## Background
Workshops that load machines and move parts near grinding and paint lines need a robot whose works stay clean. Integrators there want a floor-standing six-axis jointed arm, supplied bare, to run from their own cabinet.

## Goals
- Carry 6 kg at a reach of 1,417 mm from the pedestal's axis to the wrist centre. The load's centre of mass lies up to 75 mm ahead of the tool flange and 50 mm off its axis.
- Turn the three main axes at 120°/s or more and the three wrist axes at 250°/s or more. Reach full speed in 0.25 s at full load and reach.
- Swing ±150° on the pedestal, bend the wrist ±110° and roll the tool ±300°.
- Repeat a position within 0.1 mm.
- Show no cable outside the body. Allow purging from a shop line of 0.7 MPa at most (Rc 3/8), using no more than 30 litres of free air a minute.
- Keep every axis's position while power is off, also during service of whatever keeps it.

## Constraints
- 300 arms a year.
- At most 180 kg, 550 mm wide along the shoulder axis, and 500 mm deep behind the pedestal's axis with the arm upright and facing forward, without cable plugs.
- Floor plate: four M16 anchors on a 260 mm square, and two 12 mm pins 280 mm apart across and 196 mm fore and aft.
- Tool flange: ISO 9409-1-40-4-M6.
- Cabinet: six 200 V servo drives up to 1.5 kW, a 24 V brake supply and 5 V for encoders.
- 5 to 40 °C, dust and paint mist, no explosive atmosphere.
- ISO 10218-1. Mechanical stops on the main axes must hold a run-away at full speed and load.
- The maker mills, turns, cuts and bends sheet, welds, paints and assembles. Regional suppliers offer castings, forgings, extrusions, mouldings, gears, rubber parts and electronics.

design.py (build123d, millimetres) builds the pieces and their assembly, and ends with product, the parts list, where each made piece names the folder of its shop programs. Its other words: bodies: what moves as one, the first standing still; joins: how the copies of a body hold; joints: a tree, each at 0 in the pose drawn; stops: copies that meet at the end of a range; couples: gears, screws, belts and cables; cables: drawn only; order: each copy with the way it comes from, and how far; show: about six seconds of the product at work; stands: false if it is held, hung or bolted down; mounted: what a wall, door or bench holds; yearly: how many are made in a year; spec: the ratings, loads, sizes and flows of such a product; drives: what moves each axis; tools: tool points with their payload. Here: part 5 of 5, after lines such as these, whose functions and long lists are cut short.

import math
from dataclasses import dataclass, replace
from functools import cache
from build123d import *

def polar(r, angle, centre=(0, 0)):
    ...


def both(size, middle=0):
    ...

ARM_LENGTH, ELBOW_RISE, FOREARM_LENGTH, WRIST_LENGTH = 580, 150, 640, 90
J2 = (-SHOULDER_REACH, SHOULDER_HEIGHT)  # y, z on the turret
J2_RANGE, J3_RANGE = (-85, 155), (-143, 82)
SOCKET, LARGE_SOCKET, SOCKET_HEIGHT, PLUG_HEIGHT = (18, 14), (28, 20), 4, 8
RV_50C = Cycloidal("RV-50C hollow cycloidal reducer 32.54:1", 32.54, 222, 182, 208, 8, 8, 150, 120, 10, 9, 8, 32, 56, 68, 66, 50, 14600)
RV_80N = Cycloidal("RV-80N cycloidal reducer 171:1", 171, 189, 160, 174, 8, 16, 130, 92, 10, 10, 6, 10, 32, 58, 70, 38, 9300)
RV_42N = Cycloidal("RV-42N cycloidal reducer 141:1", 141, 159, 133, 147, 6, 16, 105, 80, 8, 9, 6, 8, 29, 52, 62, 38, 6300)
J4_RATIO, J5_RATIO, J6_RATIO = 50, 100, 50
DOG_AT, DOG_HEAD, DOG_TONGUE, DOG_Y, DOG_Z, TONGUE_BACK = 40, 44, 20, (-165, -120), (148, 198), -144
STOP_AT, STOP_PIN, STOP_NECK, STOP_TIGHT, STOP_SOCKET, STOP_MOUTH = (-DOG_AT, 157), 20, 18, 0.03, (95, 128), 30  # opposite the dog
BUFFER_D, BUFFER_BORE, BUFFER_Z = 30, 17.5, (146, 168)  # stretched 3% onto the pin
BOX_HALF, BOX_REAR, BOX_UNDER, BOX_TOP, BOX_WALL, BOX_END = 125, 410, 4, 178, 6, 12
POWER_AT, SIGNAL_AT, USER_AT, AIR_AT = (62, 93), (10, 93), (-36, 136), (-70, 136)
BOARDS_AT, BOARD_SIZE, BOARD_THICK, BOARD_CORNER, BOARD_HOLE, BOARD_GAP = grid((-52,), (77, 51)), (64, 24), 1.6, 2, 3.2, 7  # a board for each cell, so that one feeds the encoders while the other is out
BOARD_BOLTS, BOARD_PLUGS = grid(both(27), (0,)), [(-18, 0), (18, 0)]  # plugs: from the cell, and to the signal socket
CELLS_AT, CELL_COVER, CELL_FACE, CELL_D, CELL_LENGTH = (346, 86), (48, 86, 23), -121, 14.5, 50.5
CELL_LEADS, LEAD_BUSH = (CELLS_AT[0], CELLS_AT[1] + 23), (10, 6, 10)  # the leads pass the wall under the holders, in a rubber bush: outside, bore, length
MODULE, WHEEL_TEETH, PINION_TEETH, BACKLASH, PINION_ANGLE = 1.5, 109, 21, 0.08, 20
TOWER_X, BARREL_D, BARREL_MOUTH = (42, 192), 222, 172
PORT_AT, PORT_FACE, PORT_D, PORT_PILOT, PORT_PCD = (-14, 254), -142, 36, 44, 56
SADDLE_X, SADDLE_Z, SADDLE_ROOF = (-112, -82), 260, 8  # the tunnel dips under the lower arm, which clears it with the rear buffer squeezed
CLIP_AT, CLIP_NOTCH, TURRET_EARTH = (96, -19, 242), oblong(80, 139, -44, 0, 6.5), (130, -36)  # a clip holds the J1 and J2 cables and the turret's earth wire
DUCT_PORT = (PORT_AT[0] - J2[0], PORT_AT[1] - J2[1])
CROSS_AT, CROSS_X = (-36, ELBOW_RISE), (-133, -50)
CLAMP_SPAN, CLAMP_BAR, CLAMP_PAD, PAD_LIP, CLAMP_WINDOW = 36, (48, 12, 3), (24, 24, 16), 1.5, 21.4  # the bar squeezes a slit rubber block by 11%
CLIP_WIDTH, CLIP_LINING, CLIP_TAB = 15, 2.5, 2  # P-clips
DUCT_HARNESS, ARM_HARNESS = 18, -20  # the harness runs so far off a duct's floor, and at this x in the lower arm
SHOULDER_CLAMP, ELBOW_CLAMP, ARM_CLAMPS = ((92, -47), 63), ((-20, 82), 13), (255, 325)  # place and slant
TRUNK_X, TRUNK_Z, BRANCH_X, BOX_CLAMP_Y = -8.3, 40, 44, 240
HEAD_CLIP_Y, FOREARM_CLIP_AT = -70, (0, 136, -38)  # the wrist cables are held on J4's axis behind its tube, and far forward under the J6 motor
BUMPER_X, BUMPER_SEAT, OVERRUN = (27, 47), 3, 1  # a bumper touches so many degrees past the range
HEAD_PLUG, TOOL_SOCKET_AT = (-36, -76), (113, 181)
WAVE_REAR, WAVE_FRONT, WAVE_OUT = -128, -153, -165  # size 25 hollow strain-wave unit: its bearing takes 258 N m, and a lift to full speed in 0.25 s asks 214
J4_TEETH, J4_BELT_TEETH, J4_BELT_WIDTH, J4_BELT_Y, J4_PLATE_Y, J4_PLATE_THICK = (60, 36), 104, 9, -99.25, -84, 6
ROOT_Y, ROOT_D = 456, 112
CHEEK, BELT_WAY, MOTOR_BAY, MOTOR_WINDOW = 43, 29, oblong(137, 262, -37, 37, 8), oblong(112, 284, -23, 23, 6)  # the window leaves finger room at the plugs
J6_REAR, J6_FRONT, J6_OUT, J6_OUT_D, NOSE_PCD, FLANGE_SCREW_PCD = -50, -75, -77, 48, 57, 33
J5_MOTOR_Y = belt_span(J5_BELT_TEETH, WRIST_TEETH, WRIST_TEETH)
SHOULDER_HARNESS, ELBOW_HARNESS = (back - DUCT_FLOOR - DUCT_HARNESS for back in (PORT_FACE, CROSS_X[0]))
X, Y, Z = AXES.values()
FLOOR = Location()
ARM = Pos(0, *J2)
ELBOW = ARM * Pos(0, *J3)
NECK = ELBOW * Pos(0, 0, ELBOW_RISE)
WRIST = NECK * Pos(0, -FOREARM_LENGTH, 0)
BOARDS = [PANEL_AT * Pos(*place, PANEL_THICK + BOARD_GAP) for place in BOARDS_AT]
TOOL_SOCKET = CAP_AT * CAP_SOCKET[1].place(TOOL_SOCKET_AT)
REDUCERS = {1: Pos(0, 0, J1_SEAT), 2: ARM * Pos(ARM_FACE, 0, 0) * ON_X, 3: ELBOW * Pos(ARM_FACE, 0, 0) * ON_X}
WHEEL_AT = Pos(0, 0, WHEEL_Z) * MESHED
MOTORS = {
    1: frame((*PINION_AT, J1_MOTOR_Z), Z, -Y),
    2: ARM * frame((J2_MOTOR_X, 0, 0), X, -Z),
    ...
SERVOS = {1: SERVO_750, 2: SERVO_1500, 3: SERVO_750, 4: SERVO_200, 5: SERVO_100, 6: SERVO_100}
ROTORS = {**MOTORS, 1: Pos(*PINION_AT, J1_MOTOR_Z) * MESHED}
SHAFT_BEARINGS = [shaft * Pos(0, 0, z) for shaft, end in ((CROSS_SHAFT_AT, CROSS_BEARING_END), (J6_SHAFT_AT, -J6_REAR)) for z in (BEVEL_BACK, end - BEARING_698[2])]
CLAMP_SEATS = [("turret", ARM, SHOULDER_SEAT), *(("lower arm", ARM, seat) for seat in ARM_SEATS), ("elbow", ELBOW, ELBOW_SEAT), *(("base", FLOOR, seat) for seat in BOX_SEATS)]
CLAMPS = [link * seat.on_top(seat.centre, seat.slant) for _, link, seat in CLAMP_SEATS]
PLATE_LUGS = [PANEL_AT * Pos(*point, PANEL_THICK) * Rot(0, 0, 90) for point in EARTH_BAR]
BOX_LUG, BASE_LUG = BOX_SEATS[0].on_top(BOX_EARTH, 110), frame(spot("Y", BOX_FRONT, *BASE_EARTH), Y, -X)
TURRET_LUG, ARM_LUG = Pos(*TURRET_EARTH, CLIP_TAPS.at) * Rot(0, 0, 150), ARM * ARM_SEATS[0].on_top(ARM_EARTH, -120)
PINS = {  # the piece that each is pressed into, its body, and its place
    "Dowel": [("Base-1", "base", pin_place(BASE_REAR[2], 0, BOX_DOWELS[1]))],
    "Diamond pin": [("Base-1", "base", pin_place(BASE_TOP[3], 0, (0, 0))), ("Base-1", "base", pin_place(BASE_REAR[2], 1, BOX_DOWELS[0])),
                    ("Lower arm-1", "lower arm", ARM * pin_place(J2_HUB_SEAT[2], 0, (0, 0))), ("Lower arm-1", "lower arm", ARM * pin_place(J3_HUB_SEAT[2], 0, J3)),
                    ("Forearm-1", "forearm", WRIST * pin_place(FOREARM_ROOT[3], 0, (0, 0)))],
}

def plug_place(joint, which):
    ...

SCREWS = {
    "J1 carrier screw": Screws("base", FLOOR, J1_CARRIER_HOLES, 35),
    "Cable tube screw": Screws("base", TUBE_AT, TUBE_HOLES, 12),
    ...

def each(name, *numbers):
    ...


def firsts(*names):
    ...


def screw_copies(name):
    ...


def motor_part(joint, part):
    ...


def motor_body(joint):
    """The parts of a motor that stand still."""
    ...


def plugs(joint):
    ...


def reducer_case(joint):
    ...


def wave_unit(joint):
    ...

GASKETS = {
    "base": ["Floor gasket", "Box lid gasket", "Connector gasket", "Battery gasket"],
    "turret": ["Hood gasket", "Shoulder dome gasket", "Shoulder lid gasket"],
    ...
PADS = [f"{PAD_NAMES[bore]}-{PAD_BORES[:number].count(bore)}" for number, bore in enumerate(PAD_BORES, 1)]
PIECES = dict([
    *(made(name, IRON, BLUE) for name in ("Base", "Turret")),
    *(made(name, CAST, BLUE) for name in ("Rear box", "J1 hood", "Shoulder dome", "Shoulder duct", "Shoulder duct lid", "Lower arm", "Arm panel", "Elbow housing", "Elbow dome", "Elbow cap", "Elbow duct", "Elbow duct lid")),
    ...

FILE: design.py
BODIES = {
    "base": firsts("Base", "J1 reducer carrier"),
    "turret": [*firsts("Turret", "Stop dog", "J1 O-ring", "Centre gear bearing outer", "Cable tube seal", "J1 hood", "Vent", "J2 O-ring", "Shoulder dome", "Shoulder duct", "Shoulder duct lid"), "Earth lug-2",
               *firsts("Shoulder wear sleeve", "Cable clip"),
               *reducer_case(1), *reducer_case(2), *each("Input seal", 1, 2), *motor_body(1), *motor_body(2), *plugs(1), *plugs(2)],
    "J1 input": firsts("J1 centre gear", "J1 wheel", "Centre gear bearing inner"),
    "J1 rotor": [motor_part(1, "rotor"), "J1 pinion-1", "Motor key-1"],
    "J2 rotor": [motor_part(2, "rotor"), "J2 input gear-1", "Motor key-2"],
    "lower arm": [*firsts("Lower arm", "Arm panel", "Shoulder duct seal", "Elbow duct seal", "J2 reducer carrier", "J3 reducer carrier"), *each("Face O-ring", 3, 4), "Earth lug-3",
                  *firsts("J2 pressure ring", "J3 pressure ring", "Shoulder guide ring", "Elbow guide ring"), *each("J2 stop bumper", 1, 2), *each("J3 stop bumper", 1, 2)],
    "elbow": [*firsts("Elbow housing", "J3 O-ring", "Elbow dome", "Elbow cap", "Cross tube", "Elbow duct", "Elbow duct lid", "Neck", "J4 motor plate", "J4 belt"), "Input seal-3", "User socket-2",
              *firsts("Elbow wear sleeve", "Belt cover", "Wrist cable clip"),
              *reducer_case(3), *wave_unit(4)[:2], *motor_body(3), *motor_body(4), *plugs(3), *plugs(4)],
    "J3 rotor": [motor_part(3, "rotor"), "J3 input gear-1", "Motor key-3"],
    "J4 input": firsts("J4 wave generator", "J4 pulley"),
    "J4 rotor": [motor_part(4, "rotor"), "J4 motor pulley-1"],
    "forearm": [*firsts("Forearm", "Forearm hub", "J4 cable tube", "J4 unit output", "J5 belt", "J6 belt", "Bearing cap", "Trunnion bearing outer"), *each("Side cover", 1, 2), *each("Wrist motor mount", 1, 2),
                *wave_unit(5)[:2], *motor_body(5), *motor_body(6), *plugs(5), *plugs(6), "Side gasket-2", "Wrist cable clip-2"],
    "J5 input": firsts("J5 wave generator", "Wrist pulley"),
    "J5 rotor": [motor_part(5, "rotor"), "Wrist pulley-3"],
    "J6 rotor": [motor_part(6, "rotor"), "Wrist pulley-4"],
    "wrist": [*firsts("Wrist body", "J5 unit output", "Trunnion", "Trunnion bearing inner", "J6 sleeve", "Nose"), *each("Shaft bearing outer", 1, 2, 3, 4), *wave_unit(6)[:2],
              *firsts("Cross shaft seal", "J6 O-ring"), *each("Wrist O-ring", 1, 2, 3)],
    "cross shaft": ["Cross shaft-1", "Mitre gear-1", "Wrist pulley-2", *each("Shaft bearing inner", 1, 2)],
    "J6 input": ["J6 shaft-1", "Mitre gear-2", "J6 wave generator-1", "J6 generator washer-1", *each("Shaft bearing inner", 3, 4)],
    "flange": firsts("Tool flange", "J6 unit output", "Flange O-ring"),
}
for screw_name, screw_pattern in SCREWS.items():
    BODIES[screw_pattern.body] += screw_copies(screw_name)
PIN_COPIES = [(f"{name}-{number}", host, body) for name, pins in PINS.items() for number, (host, body, _) in enumerate(pins, 1)]
for pin_copy, _, pin_body in PIN_COPIES:
    BODIES[pin_body].append(pin_copy)
for number, (clamp_body, _, _) in enumerate(CLAMP_SEATS, 1):
    BODIES[clamp_body] += [f"Cable clamp-{number}", PADS[number - 1]]
for gasket_body, gasket_names in GASKETS.items():
    BODIES[gasket_body] += firsts(*gasket_names)

PRESSED = [
    *((copy, host) for copy, host, _ in PIN_COPIES),
    ("Stop pin-1", "Base-1"), ("Stop buffer-1", "Stop pin-1"), ("Tube bush-1", "J1 cable tube-1"), ("Tube bush-2", "J1 cable tube-1"), ("Lead bush-1", "Rear box-1"),
    ("Shoulder wear sleeve-1", "Shoulder duct-1"), ("Elbow wear sleeve-1", "Elbow duct-1"), ("Cross shaft seal-1", "Trunnion-1"),
    ("Cable tube seal-1", "Turret-1"), ("Input seal-1", "Turret-1"), ("Input seal-2", "Turret-1"), ("Input seal-3", "Elbow housing-1"),
    ("Shoulder duct seal-1", "Lower arm-1"), ("Elbow duct seal-1", "Lower arm-1"),
    ("Centre gear bearing inner-1", "J1 centre gear-1"), ("Trunnion bearing inner-1", "Trunnion-1"),
    *((f"Shaft bearing inner-{n}", "Cross shaft-1" if n < 3 else "J6 shaft-1") for n in (1, 2, 3, 4)),
    *((plug, motor_part(joint, part)) for joint in MOTORS for plug, part in zip(plugs(joint), ("stator", "encoder"))),
]
SNAPPED = [*((f"Backup cell-{n}", f"Cell holder-{n}") for n in (1, 2)), *((f"Tube bush-{n}", "J1 cable tube-1") for n in (1, 2))]


def hinge(name, on, moves, place, axis, limits=None):
    return {"name": name, "type": "hinge", "on": on, "moves": moves, "at": list(place.position), "axis": list(axis), **({"range": limits} if limits else {})}


def shaft(name, on, place, axis):
    return hinge(name, on, name, place, axis)


JOINTS = [  # the ranges are the controller's; J1 to J3 have buffered stops about a degree beyond each end
    hinge("J1", "base", "turret", REDUCERS[1], Z, [-170, 170]),
    hinge("J2", "turret", "lower arm", REDUCERS[2], X, list(J2_RANGE)),
    hinge("J3", "lower arm", "elbow", REDUCERS[3], X, list(J3_RANGE)),
    hinge("J4", "elbow", "forearm", NECK * Pos(0, WAVE_FRONT, 0), Y, [-180, 180]),
    hinge("J5", "forearm", "wrist", WRIST, X, [-130, 130]),
    hinge("J6", "wrist", "flange", WRIST * Pos(0, J6_FRONT, 0), Y, [-360, 360]),
    shaft("J1 input", "turret", WHEEL_AT, Z), shaft("J1 rotor", "turret", MOTORS[1], Z),
    shaft("J2 rotor", "turret", MOTORS[2], X), shaft("J3 rotor", "elbow", MOTORS[3], X),
    shaft("J4 input", "elbow", NECK * Pos(0, WAVE_REAR, 0), Y), shaft("J4 rotor", "elbow", MOTORS[4], Y),
    shaft("J5 input", "forearm", WRIST * Pos(-CHEEK, 0, 0), X), shaft("J5 rotor", "forearm", MOTORS[5], X),
    shaft("J6 input", "wrist", SHAFT_BEARINGS[2], Y), shaft("cross shaft", "wrist", SHAFT_BEARINGS[0], X), shaft("J6 rotor", "forearm", MOTORS[6], X),
]


def j1_stop(side):
    """Where the dog's tongue meets the buffer."""
    bearing_of = lambda x: math.degrees(math.asin(x / math.hypot(*STOP_AT)))
    return round(side * 180 + bearing_of(DOG_AT) - bearing_of(DOG_AT + side * (DOG_TONGUE + BUFFER_D) / 2), 1)


STOPS = [
    *({"joint": "J1", "at": j1_stop(side), "between": ["Stop dog-1", "Stop buffer-1"]} for side in (-1, 1)),
    *({"joint": joint, "at": end + math.copysign(OVERRUN, end), "between": [f"{joint} stop bumper-{1 if end > 0 else 2}", housing]}
      for joint, ends, housing in (("J2", J2_RANGE, "Turret-1"), ("J3", J3_RANGE, "Elbow housing-1")) for end in ends),
]


def geared(follows, drive, ratio, *between, unit=False):
    return {"follows": follows, "drive": drive, "ratio": ratio, "between": list(between), **({"unit": True} if unit else {})}


def belted(follows, drive, name, *between):
    return {"follows": follows, "drive": drive, "between": list(between), "belt": name}


COUPLES = [
    geared("J1 input", "J1", -RV_50C.ratio, "J1 centre gear-1", "J1 reducer carrier-1", unit=True),
    geared("J1 rotor", "J1 input", -WHEEL_TEETH / PINION_TEETH, "J1 pinion-1", "J1 wheel-1"),
    geared("J2 rotor", "J2", RV_80N.ratio, "J2 input gear-1", "J2 reducer carrier-1", unit=True),
    geared("J3 rotor", "J3", -RV_42N.ratio, "J3 input gear-1", "J3 reducer carrier-1", unit=True),
    geared("J4 input", "J4", -J4_RATIO, "J4 wave generator-1", "J4 unit output-1", unit=True),
    belted("J4 rotor", "J4 input", "J4 belt-1", "J4 motor pulley-1", "J4 pulley-1"),
    geared("J5 input", "J5", -J5_RATIO, "J5 wave generator-1", "J5 unit output-1", unit=True),
    belted("J5 rotor", "J5 input", "J5 belt-1", "Wrist pulley-3", "Wrist pulley-1"),
    geared("J6 input", "J6", -J6_RATIO, "J6 wave generator-1", "J6 unit output-1", unit=True),
    geared("cross shaft", "J6 input", 1, "Mitre gear-1", "Mitre gear-2"),
    belted("J6 rotor", "cross shaft", "J6 belt-1", "Wrist pulley-4", "Wrist pulley-2"),
]


def drive(joint, ratio, efficiency, reducer_rated, reducer_peak, speed, **more):
    """Rated and peak are the motor's (three times rated at its peak) through the gearing, or the reducer's own limits if those are lower."""
    torque = SERVOS[joint].torque * ratio * efficiency
    return {"joint": f"J{joint}", "by": [motor_part(joint, "stator"), motor_part(joint, "rotor")], "rated": int(min(torque, reducer_rated)), "peak": int(min(3 * torque, reducer_peak)), "speed": speed, "brake": True, **more}


DRIVES = [
    drive(1, RV_50C.ratio * WHEEL_TEETH / PINION_TEETH, 0.8, 490, 1225, 140),
    drive(2, RV_80N.ratio, 0.8, 784, 1960, 140),
    drive(3, RV_42N.ratio, 0.8, 412, 1029, 170),
    drive(4, J4_RATIO * J4_TEETH[0] / J4_TEETH[1], 0.7, 39, 98, 340),
    drive(5, J5_RATIO, 0.7, 16, 37, 300),
    drive(6, J6_RATIO, 0.65, 11, 23, 550, **{"with": "J5"}),
]


# ---------------------------------------------------------------- Order of assembly
def put(copies, way=None, travel=0):
    step = {"put": [copies] if isinstance(copies, str) else copies}
    return {**step, "from": list(way), "travel": travel} if way else step


def fasten(name):
    pattern = SCREWS[name]
    place = pattern.places[0]
    return put(screw_copies(name), (place * Pos(0, 0, 1)).position - place.position, pattern.length + 100)


def lock_pulley(name, way=None):
    """Two set screws go radially into the hub; where it lies in a pocket, they come in from the open side, way."""
    outward = lambda place: (place * Pos(0, 0, 1)).position - place.position
    return [{"put": [copy], "path": [list(outward(place) * 15), list(way * 40)]} if way else put(copy, outward(place), 100) for copy, place in zip(screw_copies(name), SCREWS[name].places)]


def close(gasket_copy, cover, way, travel, *screw_names):
    return [put(gasket_copy, way, travel), put(cover, way, travel), *(fasten(name) for name in screw_names)]


def stop_steps(joint):
    screws = screw_copies(f"J{joint} stop screw")
    return [put(f"J{joint} stop bumper-1", -Y, 40), put(screws[:2], -Y, 60), put(f"J{joint} stop bumper-2", Y, 40), put(screws[2:], Y, 60)]


def group(name, *steps):
    return {"group": name, "steps": list(steps)}


def threaded(copy):
    """A belt bends on its way in. Those of the wrist slip over their pulleys with the motor slid inward; that of J4 goes through its hatch onto the large pulley, and the motor's pulley then enters its loop."""
    return {"put": [copy], "in_place": "threaded"}


def clamp_steps(number):
    place = CLAMPS[number - 1]
    up = (place * Pos(0, 0, 1)).position - place.position
    return [put(PADS[number - 1], up, 150), put(f"Cable clamp-{number}", up, 150)]


def motor_group(joint, *steps):
    place = MOTORS[joint]
    up = (place * Pos(0, 1, 0)).position - place.position
    return group(f"J{joint} motor", put([*motor_body(joint), motor_part(joint, "rotor")]), *steps, put(plugs(joint), up, 30))


def keyed_motor(joint, gear, screw, way):
    place = ROTORS[joint]
    return motor_group(joint, put(f"Motor key-{joint}", (place * Pos(1, 0, 0)).position - place.position, 60), put(gear, way, 60), fasten(screw))


def belted_motor(joint, plate_copy, pulley, way):
    return motor_group(joint, put(plate_copy, way, 40), fasten(f"J{joint} motor screw"), put(pulley, way, 40), *lock_pulley(f"J{joint} motor set screw"))


def reducer_group(joint, way, *steps, more=()):
    return group(f"J{joint} reducer", put([*reducer_case(joint), f"J{joint} reducer carrier-1", *more]), put(f"J{joint} O-ring-1", way, 60), *steps)


def bearing(name, number):
    return [f"{name} inner-{number}", f"{name} outer-{number}"]


def cartridge(name, housing, number, shaft_copy, screw, way, *seal):
    """A bevel shaft in its two bearings; way points from the gear outward. Each bearing is pressed up to the collar by its inner ring, and slides into the housing."""
    return group(name, put(housing), group(f"{name} shaft", put(shaft_copy), put(bearing("Shaft bearing", 2 * number), way, 40)), put(f"@{name} shaft", way, 70),
                 put(bearing("Shaft bearing", 2 * number - 1), -way, 30), put(f"Mitre gear-{number}", -way, 30), fasten(screw), *seal)


ORDER = [
    reducer_group(1, Z, put("J1 wheel-1", Z, 60), fasten("J1 wheel screw"), put(bearing("Centre gear bearing", 1), Z, 40), more=["J1 centre gear-1"]),
    keyed_motor(1, "J1 pinion-1", "J1 pinion screw", -Z),
    group("turret", put("Turret-1"), put("Cable tube seal-1", -Z, 80), put("@J1 reducer", -Z, 120), fasten("J1 case screw"),
          fasten("J1 grease plug"), fasten("J2 fill plug"), fasten("J2 drain plug"), put("Input seal-1", Z, 260), put("@J1 motor", Z, 320), fasten("J1 motor screw")),
    group("cable tube", put("J1 cable tube-1"), put("Tube bush-1", Z, 30), put("Tube bush-2", -Z, 30)),
    group("pedestal", put("Base-1"), put("Diamond pin-1", Z, 120), put(["Dowel-1", "Diamond pin-2"], Y, 40), put("Stop pin-1", Z, 100), put("Stop buffer-1", Z, 100), fasten("J1 drain plug"),
          put("Face O-ring-1", Z, 120), put("@turret", Z, 150), fasten("J1 carrier screw"),
          put("Face O-ring-2", -Z, 100), put("@cable tube", -Z, 230), fasten("Cable tube screw"), *close("Floor gasket-1", "Floor cover-1", -Z, 30, "Floor cover screw")),
    put("@pedestal"),
    fasten("Lifting thread plug"), put("Stop dog-1", -Y, 160), fasten("Stop dog screw"),
    reducer_group(2, X), put("@J2 reducer", -X, 260), fasten("J2 case screw"),
    keyed_motor(2, "J2 input gear-1", "J2 input gear screw", -X),
    put("Input seal-2", X, 120), put("@J2 motor", X, 200), fasten("J2 motor screw"),
    group("lower arm", put("Lower arm-1"), put([*each("Diamond pin", 3, 4), *each("Face O-ring", 3, 4)], X, 30), fasten("Arm drain plug"),
          fasten("User thread plug"), fasten("J2 outlet plug"), fasten("J3 outlet plug"), *stop_steps(2), *stop_steps(3)),
    put("@lower arm", -X, 200), put("J2 pressure ring-1", -X, 180), fasten("J2 carrier screw"), put("Shoulder guide ring-1", -X, 90), put("Shoulder duct seal-1", -X, 80),
    reducer_group(3, X), keyed_motor(3, "J3 input gear-1", "J3 input gear screw", -X),
    group("elbow", put("Elbow housing-1"), put("@J3 reducer", -X, 160), fasten("J3 case screw"), put("Input seal-3", X, 120), put("@J3 motor", X, 200), fasten("J3 motor screw"),
          fasten("J3 fill plug"), fasten("J3 drain plug"), fasten("Head plug")),
    put("@elbow", X, 360), put("J3 pressure ring-1", -X, 180), fasten("J3 carrier screw"), put("Elbow guide ring-1", -X, 90), put("Elbow duct seal-1", -X, 80),
    cartridge("J6 cartridge", "J6 sleeve-1", 2, "J6 shaft-1", "J6 bevel set screw", -Y),
    cartridge("trunnion", "Trunnion-1", 1, "Cross shaft-1", "Cross bevel set screw", X, put("Cross shaft seal-1", X, 30)),
    group("wrist", put("Wrist body-1"), put("Wrist O-ring-1", -X, 30), put("Wrist O-ring-2", X, 30), put("Wrist O-ring-3", -Y, 30), put("@J6 cartridge", -Y, 60),
          put("J6 O-ring-1", -Y, 30), put(wave_unit(6), -Y, 40), put("J6 generator washer-1", -Y, 30), fasten("J6 generator screw"), put("Nose-1", -Y, 50), fasten("Nose screw"),
          put("Flange O-ring-1", -Y, 30), put("Tool flange-1", -Y, 30), fasten("Flange screw"), fasten("Wrist grease plug"), fasten("Wrist drain plug")),
    group("hub", put("Forearm hub-1"), put("J4 cable tube-1", -Y, 110), fasten("J4 tube screw")),
    group("forearm", put("Forearm-1"), put("Diamond pin-5", Y, 30), put("@hub", Y, 40), put(wave_unit(4), Y, 100), fasten("Forearm root screw"), put("Neck-1", Y, 110), fasten("J4 case screw"),
          put("J4 pulley-1", Y, 40), *lock_pulley("J4 pulley set screw"),
          put("@wrist", -Y, 120), put(wave_unit(5), -X, 70), fasten("J5 case screw"), put("@trunnion", X, 70), fasten("J5 output screw"),
          put(bearing("Trunnion bearing", 1), X, 50), put("Bearing cap-1", X, 50), fasten("Bearing cap screw"), fasten("J5 zero plug"),
          put("Wrist pulley-1", -X, 30), *lock_pulley("J5 pulley set screw", -X), put("Wrist pulley-2", X, 30), *lock_pulley("J6 pulley set screw", X)),
    put("@forearm", -Y, 80), fasten("Neck screw"),
    threaded("J4 belt-1"), belted_motor(4, "J4 motor plate-1", "J4 motor pulley-1", -Y), put("@J4 motor", Y, 230), fasten("J4 tension screw"), fasten("J4 plate screw"),
    {"put": ["Wrist cable clip-2"], "path": [[-6, 0, 0], [0, 0, 32], [-90, 0, 0]]},
    belted_motor(5, "Wrist motor mount-1", "Wrist pulley-3", -X), put("@J5 motor", -X, 130), fasten("J5 mount screw"),
    belted_motor(6, "Wrist motor mount-2", "Wrist pulley-4", X), put("@J6 motor", X, 130), fasten("J6 mount screw"),
    threaded("J5 belt-1"), threaded("J6 belt-1"),
    group("shoulder duct", put("Shoulder duct-1"), put("Shoulder wear sleeve-1", X, 40)), group("elbow duct", put("Elbow duct-1"), put("Elbow wear sleeve-1", X, 40)),
    put("@shoulder duct", -X, 100), fasten("Shoulder duct screw"), put("Cross tube-1", -X, 60), put("@elbow duct", -X, 100), fasten("Elbow duct screw"),
    put("Earth lug-1", Y, 30), fasten("Base earth screw"), put("Rear box-1", Y, 60), fasten("Box screw"),
    *(step for number in range(1, len(CLAMPS) + 1) for step in clamp_steps(number)),  # the harness is drawn in before these
    *(fasten(f"{place} clamp screw") for place in ("Shoulder", "Arm", "Elbow", "Box")), put("Cable clip-1", Z, 160), fasten("Cable clip screw"),
    put("Wrist cable clip-1", Z, 90), fasten("Head clip screw"), fasten("Forearm clip screw"),
    put("Earth lug-2", Z, 160), fasten("Turret earth screw"), put("Earth lug-3", -X, 90), fasten("Arm earth screw"), put("Earth lug-4", Z, 160), fasten("Box earth screw"),
    group("connector plate", put("Connector plate-1"), put(firsts("Power socket", "Signal socket", "User socket", "Air port"), Y, 40), fasten("Power socket screw"), fasten("Signal socket screw"),
          put([*each("Board spacer", 1, 2, 3, 4), *each("Earth lug", 5, 6, 7, 8, 9)], -Y, 30), fasten("Earth screw"), put(each("Battery board", 1, 2), -Y, 30), fasten("Board screw")),
    *close("Connector gasket-1", "@connector plate", Y, 60, "Connector plate screw"), *close("Box lid gasket-1", "Box lid-1", Z, 40, "Box lid screw"),
    put("Lead bush-1", -X, 40), put(each("Cell holder", 1, 2), -X, 40), fasten("Cell holder screw"), put(each("Backup cell", 1, 2), -X, 40),
    *close("Battery gasket-1", "Battery cover-1", -X, 40, "Battery cover screw"),
    *close("Hood gasket-1", "J1 hood-1", Z, 140, "J1 hood screw"), put("Vent-1", Z, 40), *close("Shoulder dome gasket-1", "Shoulder dome-1", X, 120, "Shoulder dome screw"),
    *close("Shoulder lid gasket-1", "Shoulder duct lid-1", -X, 30, "Shoulder lid screw"), *close("Arm panel gasket-1", "Arm panel-1", -X, 40, "Arm panel screw"),
    *close("Elbow lid gasket-1", "Elbow duct lid-1", -X, 30, "Elbow lid screw"), *close("Elbow dome gasket-1", "Elbow dome-1", X, 90, "Elbow dome screw"),
    *close("Elbow cap gasket-1", "Elbow cap-1", Y, 60, "Elbow cap screw"), put("User socket-2", Y, 30), *close("Belt cover gasket-1", "Belt cover-1", Z, 40, "Belt cover screw"),
    *close("Side gasket-1", "Side cover-1", -X, 30, "J5 cover screw", "J5 cover middle screw", "J5 cover tip screw"),
    *close("Side gasket-2", "Side cover-2", X, 30, "J6 cover screw", "J6 cover middle screw", "J6 cover tip screw"),
]

# ---------------------------------------------------------------- Harness
# Its cables are robot grade, made for +-360 degrees of twist a metre, and are laid untwisted at the middle of each joint's range.
# Between its clamps each joint has a slack loop or bow: 710 mm or more at J1, 520 at J2 and 490 at J3, which twist 240, 230 and 230 degrees a metre.
# At J4 the wrist cables run free for 575 mm or more from the clip in the elbow's head, through the tube and a slack coil, to the clip in the forearm: 315 degrees a metre.
# A course is a row of corners (body, point); each cable is drawn from its load to the rear box.
TRUNK_PITCH, TRUNK_BEND, BRANCH_BEND, COIL_BEND, BEND = 7.2, 28, 32, 24, 3.5  # BEND: radius of a single cable, times its diameter
EARTH_LANE, LANE_GAP, LANE_STEP = 84, 36.5, 41  # degrees: the trunk is eight cables and the arm's earth wire round a ninth cable
COIL_R, COIL_FROM, COIL_RISE = 42, 290, 16  # the coil's corners lie every 60 degrees
SWING, BRANCH_IN_TUBE, UNDER_SADDLE = 20, 9.6, 238  # the trunk swings so far past J2 and J3, on both sides of the joint
FAN_Y, INSERT_Y, PLUG_MIDDLE = BOX_CLAMP_Y + 10, BOX_REAR - 10, SOCKET_HEIGHT + PLUG_HEIGHT / 2


def on(body, place, *points):
    return [(body, (place * Pos(*point)).position) for point in points]


def stations(course, radius, offset=(0, 0), side=Y, up=Z):
    """Points and headings along straight runs and bends. A cable of a bundle lies off the course by offset, to the side and up as it starts."""
    ways = [(end - start).normalized() for (_, start), (_, end) in zip(course, course[1:])]
    station = lambda body, point, way: [body, list(point + side * offset[0] + up * offset[1]), list(way)]
    found = [station(*course[0], ways[0])]
    for (body, corner), way, onward in zip(course[1:], ways, ways[1:]):
        normal, angle = way.cross(onward).normalized(), way.get_angle(onward)
        inward = normal.cross(way)
        centre, half = corner - way * radius * math.tan(math.radians(angle / 2)) + inward * radius, Axis((0, 0, 0), normal)
        for step in range(3):
            if step:
                way, inward, side, up = (vector.rotate(half, angle / 2) for vector in (way, inward, side, up))
            found.append(station(body, centre - inward * radius, way))
    return [*found, station(*course[-1], ways[-1])]


def past_axis(start):
    """Where a run from start ends that passes the joint's axis by SWING."""
    return [-SWING * c / math.hypot(*start) for c in start]


def base_loop(down, rear):
    """From the J1 tube at x = down, round that side of the base, and to the rear box at x = rear."""
    loop = [(math.copysign(x, down), y) for x, y in ((30, -85), (105, -45), (95, 50))]
    return on("base", FLOOR, *((x, y, TRUNK_Z) for x, y in ((down, 0), *loop, (rear, 100), (rear, FAN_Y))))


UPPER_TRUNK = [
    *on("elbow", ELBOW, (CROSS_X[1] + 5, *CROSS_AT), (ELBOW_HARNESS, *CROSS_AT), (ELBOW_HARNESS, *past_axis(CROSS_AT))),
    *on("lower arm", ARM, *((ARM_HARNESS, y, z) for y, z in ((0, ARM_LENGTH + SWING), (-32, 480), (0, ARM_CLAMPS[1] + 40)))),
]
TRUNK = [
    *UPPER_TRUNK,
    *on("lower arm", ARM, *((ARM_HARNESS, y, z) for y, z in ((0, ARM_CLAMPS[0] - 40), (-42, 90), (0, -SWING)))),
    *on("turret", ARM, (SHOULDER_HARNESS, *past_axis(DUCT_PORT))),
    *on("turret", FLOOR, (SHOULDER_HARNESS, *PORT_AT), (PORT_FACE + 14, *PORT_AT), (SADDLE_X[1] - 14, -10, UNDER_SADDLE), (TRUNK_X, 0, UNDER_SADDLE)),
    *base_loop(TRUNK_X, TRUNK_X),
]
COIL = [polar(COIL_R, 60 * k - 40) for k in range(6)]
WRIST_RUN = [
    *on("forearm", WRIST, *((0, y, FOREARM_CLIP_AT[2]) for y in (FOREARM_CLIP_AT[1] - CLIP_WIDTH / 2, J5_MOTOR_Y + 20)),
        *((x, COIL_FROM + COIL_RISE * k, z) for k, (x, z) in enumerate(COIL)), (18, ROOT_Y - 60, -12), (0, ROOT_Y - 20, 0)),
    *on("elbow", NECK, (0, HEAD_CLIP_Y + CLIP_WIDTH / 2, 0)),
]
BRANCH = [*on("turret", FLOOR, (CLIP_AT[0] + 10, *CLIP_AT[1:]), (TOWER_X[0] + 10, *CLIP_AT[1:]), (BRANCH_IN_TUBE, 0, CLIP_AT[2])), *base_loop(BRANCH_IN_TUBE, BRANCH_X)]
POWER, SIGNAL, EARTH, EARTH_D = "#e07818 rubber", "#2f8f4a rubber", "#b5c428 rubber", 3.5


def pin(socket, u, v, y=INSERT_Y):
    return ["base", [socket[0] + u, y, socket[1] + v], list(Y)]


def lane_offset(lane):
    """Lane 0 is the trunk's middle; 1 to 8 lie round it, from the earth wire on."""
    return polar(TRUNK_PITCH, EARTH_LANE + LANE_GAP + LANE_STEP * (lane - 1)) if lane else (0, 0)


def cable(d, finish, *courses, run=(), lane=None, end=()):
    """Its own courses; then its run in a bundle; then, if it has a lane there, the trunk; then its pin."""
    through = [*(station for course in courses for station in stations(course, BEND * d)), *run]
    if lane is not None:
        through += stations(TRUNK, TRUNK_BEND, lane_offset(lane))
    return {"d": d, "finish": finish, "through": [*through, *end]}


def from_plug(body, joint, which, *points):
    """From a face of a motor's plug on through points that are measured from the plug's middle, in the motor's directions."""
    return on(body, plug_place(joint, which) * Pos(0, PLUG_MIDDLE, 0), *points)


def branch_cable(d, finish, course, turn, offset, end):
    """A cable of J1 or J2: its own course, a last corner at turn (x, z), and from the clip on its place in the branch."""
    y, z = CLIP_AT[1] + offset[0], CLIP_AT[2] + offset[1]
    return cable(d, finish, course + on("turret", FLOOR, (turn[0], y, turn[1]), (CLIP_AT[0] + 13, y, z)), run=stations(BRANCH, BRANCH_BEND, offset), end=[end])


def wrist_cable(finish, course, turn_y, offset, lane, end, d=5):
    """A cable of J5 or J6: its own course, a U-turn at turn_y into the forearm's clip, the run through J4, and a bend toward the cross tube."""
    run = stations(WRIST_RUN, COIL_BEND, offset, side=X)
    x, z = offset[0], FOREARM_CLIP_AT[2] + offset[1]
    behind_clip = Vector(run[-1][1])
    corner = Vector(behind_clip.X, ELBOW.position.Y + CROSS_AT[0] + lane_offset(lane)[0], behind_clip.Z)
    bend = stations([("elbow", point) for point in (behind_clip, corner, corner - X * (BEND * d + 1))], BEND * d)
    return cable(d, finish, course + on("forearm", WRIST, (x, turn_y, z), (x, turn_y + BEND * d + 0.5, z)), run=[*run[1:], *bend[1:]], lane=lane, end=[end])


def onto_plate(number, back=40):
    """The last run of an earth wire, to its lug on the connector plate."""
    return on("base", PLATE_LUGS[number], (12, 0, back), (12, 0, 1))


def arm_earth_wire():
    """From its lug into the trunk above the arm's lower clamp: it crosses J2 and J1 in the bundle, through all its clamps."""
    lane = stations(TRUNK, TRUNK_BEND, polar(TRUNK_PITCH, EARTH_LANE))[3 * len(UPPER_TRUNK) - 2:]
    body, (x, y, _), way = lane[0]
    into_clamp = [body, [x, y, J2[1] + ARM_CLAMPS[0] + CLAMP_PAD[2] / 2], way]
    return cable(EARTH_D, EARTH, on("lower arm", ARM_LUG, (11, 0, 2), (13, 0, 2)), run=[into_clamp, *lane], end=stations(onto_plate(2), 0))


def from_j3(which, y, z):
    """Round the motor, up the leg and under the J4 motor."""
    plug = plug_place(3, which).position - ELBOW.position + Z * PLUG_MIDDLE
    return on("elbow", ELBOW, (plug.X, -SOCKET[0] / 2, plug.Z), (plug.X, y, plug.Z), (118, y, z), (118, y, 111), (45, y, 111 + 3))


PLUG_SIDE, PLUG_END, PLUG_BACK = SOCKET[0] / 2, SOCKET[1] / 2, PLUG_HEIGHT / 2
CELL_LEAD = [on("base", FLOOR, (CELL_FACE, CELL_LEADS[0] + side, CELL_LEADS[1]), (x + BOARD_PLUGS[0][0], CELL_LEADS[0] + side, CELL_LEADS[1]), (x + BOARD_PLUGS[0][0], CELL_LEADS[0] + 30 + side, z + BOARD_PLUGS[0][1]))
             + on("base", board, (*BOARD_PLUGS[0], BOARD_THICK)) for side, (x, z), board in zip(both(1.5)[::-1], BOARDS_AT, BOARDS)]

# Supply: the cabinet (left out) takes 3 x 220 V, 3.5 kVA, and holds the main switch, a 16 A breaker, six servo drivers, a 24 V rail and the stop circuit.
#   Motor rails, 200 V three-phase, one driver each, through the power socket (16 A a pole), rated / peak:
#     J1 and J3 4.1 / 12.3 A on 0.75 mm2; J2 8.2 / 24.6 A on 1.5 mm2 and two poles a phase; J4 1.5 / 4.5 A, J5 and J6 1.1 / 3.3 A on 0.3 mm2.
#   Brake rail, 24 V 3 A: one output of each driver, on a pair in that motor's power cable (0.3 to 0.8 A each); the returns share two poles.
#   Encoder rail, 5 V 1 A: each encoder has a shielded cable (5 V, RS-485, backup) through the signal socket to its driver's feedback input.
#   Backup rail, 3.6 V, under 1 mA: either cell, by its holder's fixed lead and through the fuse and diode on its own battery board, feeds the six encoders' backup pairs at the signal socket.
#   User rail, 24 V 2 A: eight cores from the socket on the rear box to the one on the elbow.
#   Stop: the buttons on cabinet and pendant open two channels of safe torque off in all drivers and drop the brake rail; the brakes close without power.
#   Earth: from the power socket to a screw of its own on the connector plate, and as a core of each power cable to its motor.
#     Wires of 2.5 mm2 go from four more screws there to box, base, turret (in the branch) and lower arm (in the trunk).
# There is no fan: the motors' heat goes through their flanges into the castings. Purge air, 0.7 MPa at most, goes through the port's restrictor into the box, up the J1 tube, and leaves by the vent.
CABLES = [
    branch_cable(7, POWER, from_plug("turret", 1, 0, (0, 0, -PLUG_END), (-6, 0, -61)), (140, 242), (4.8, -0.9), pin(POWER_AT, 10, 24)),
    branch_cable(5, SIGNAL, from_plug("turret", 1, 1, (0, PLUG_BACK, 0), (0, 23, 0), (0, 23, -112)), (150, 248), (3.1, 5), pin(SIGNAL_AT, -10, 8)),
    branch_cable(9, POWER, from_plug("turret", 2, 0, (0, 0, -LARGE_SOCKET[1] / 2), (0, 0, -52)) + on("turret", FLOOR, (160, -108, 238)), (160, 238), (-3.3, 2), pin(POWER_AT, 10, -36)),
    branch_cable(5, SIGNAL, from_plug("turret", 2, 1, (0, PLUG_BACK, 0), (0, 25, 0), (-18, 19, -42), (-18, 17, -134)) + on("turret", FLOOR, (146, -108, 230)), (146, 231), (0.2, -5.8), pin(SIGNAL_AT, 10, 0)),
    cable(EARTH_D, EARTH, on("turret", TURRET_LUG, (9, 0, 2.7), (11, 0, 3)), run=stations(BRANCH, BRANCH_BEND, (-4.4, -4.7)), end=stations(onto_plate(3), 0)),
    cable(6, POWER, from_j3(0, CROSS_AT[0], 52), lane=0, end=[pin(POWER_AT, -10, -36)]),
    cable(5, SIGNAL, from_j3(1, CROSS_AT[0] - TRUNK_PITCH, 56), lane=4, end=[pin(SIGNAL_AT, 0, -8)]),
    cable(5, POWER, from_plug("elbow", 4, 0, (0, PLUG_BACK, 0), (0, 20, 0)), lane=6, end=[pin(POWER_AT, 0, -24)]),
    cable(5, SIGNAL, from_plug("elbow", 4, 1, (0, 0, -PLUG_END), (0, 0, -36), (0, 20, -36)), lane=5, end=[pin(SIGNAL_AT, -10, -16)]),
    wrist_cable(POWER, from_plug("forearm", 5, 0, (-PLUG_SIDE, 0, 0), (-30, 0, 0)) + on("forearm", WRIST, (-12, 104, 30)), 104, (-2.5, -2.5), 1, pin(POWER_AT, -10, 24)),
    wrist_cable(SIGNAL, from_plug("forearm", 5, 1, (0, 0, -PLUG_END), (0, 0, -25), (-36, 0, -25)) + on("forearm", WRIST, (20, 104, 36)), 104, (2.5, -2.5), 2, pin(SIGNAL_AT, 10, 24)),
    wrist_cable(POWER, from_plug("forearm", 6, 0, (0, PLUG_BACK, 0), (0, 30, 0)), 110.5, (2.5, 2.5), 3, pin(POWER_AT, 10, -12)),
    wrist_cable(SIGNAL, from_plug("forearm", 6, 1, (0, 0, -PLUG_END), (0, 0, -25), (0, 36, -25)), 110.5, (-2.5, 2.5), 8, pin(SIGNAL_AT, -10, 24)),
    cable(5, "black rubber", on("elbow", TOOL_SOCKET, (0, 0, -10)) + on("elbow", ELBOW, (TOOL_SOCKET_AT[0], 25, TOOL_SOCKET_AT[1]), (TOOL_SOCKET_AT[0], -22, 186), (40, -22, 185)),
          lane=7, end=[pin((-2, 22), 0, 0, FAN_Y + 40), pin(USER_AT, 0, 0, BOX_REAR - 6)]),
    arm_earth_wire(),
    *(cable(2.5, "red rubber", course) for course in CELL_LEAD),
    *(cable(2.5, "red rubber", on("base", board, (*BOARD_PLUGS[1], BOARD_THICK), (*BOARD_PLUGS[1], 25)) + on("base", FLOOR, (x, INSERT_Y - 22, SIGNAL_AT[1] - 26), (x, INSERT_Y, SIGNAL_AT[1] - 26)))
      for board, x in zip(BOARDS, (SIGNAL_AT[0] - 10, SIGNAL_AT[0]))),
    cable(EARTH_D, EARTH, onto_plate(4, 30)[::-1] + on("base", FLOOR, (POWER_AT[0], INSERT_Y - 26, POWER_AT[1] + 38), (POWER_AT[0], INSERT_Y, POWER_AT[1] + 38))),
    cable(EARTH_D, EARTH, on("base", BOX_LUG, (11, 0, 2), (40, 0, 2)) + onto_plate(0, 50)),
    cable(EARTH_D, EARTH, on("base", BASE_LUG, (12, 0, 1), (12, 0, 40)) + on("base", FLOOR, (-60, 290, 140)) + onto_plate(1, 50)),
]

product = {
    "name": "Six-axis industrial robot arm, 6 kg, 1417 mm",
    "yearly": 300,
    "pieces": PIECES,
    "bodies": BODIES,
    "joins": [*([*pair, "press"] for pair in PRESSED), *([*pair, "snap"] for pair in SNAPPED)],
    "joints": JOINTS,
    "stops": STOPS,
    "couples": COUPLES,
    "drives": DRIVES,
    "tools": [{"on": "Tool flange-1", "at": list((WRIST * Pos(0, -167, 0)).position), "payload_kg": 6}],
    "cables": CABLES,
    "order": ORDER,
    "show": [
        {"move": {"J1": -60, "J2": 35, "J3": 5, "J5": 50}, "seconds": 1.2},
        {"move": {"J2": 52, "J3": 8, "J5": 30, "J6": 90}, "seconds": 0.7},
        {"move": {"J2": 10, "J3": -10, "J5": 90}, "seconds": 0.8},
        {"move": {"J1": 115, "J4": 180, "J5": -45, "J6": -90}, "seconds": 1.5},
        {"move": {"J2": 45, "J3": -60, "J5": -15}, "seconds": 0.8},
        {"move": {"J1": 0, "J2": 0, "J3": 0, "J4": 0, "J5": 0, "J6": 0}, "seconds": 1.4},
    ],
    "stands": False,
    "mounted": ["Base-1"],
    "spec": {"grams": 150000},
}
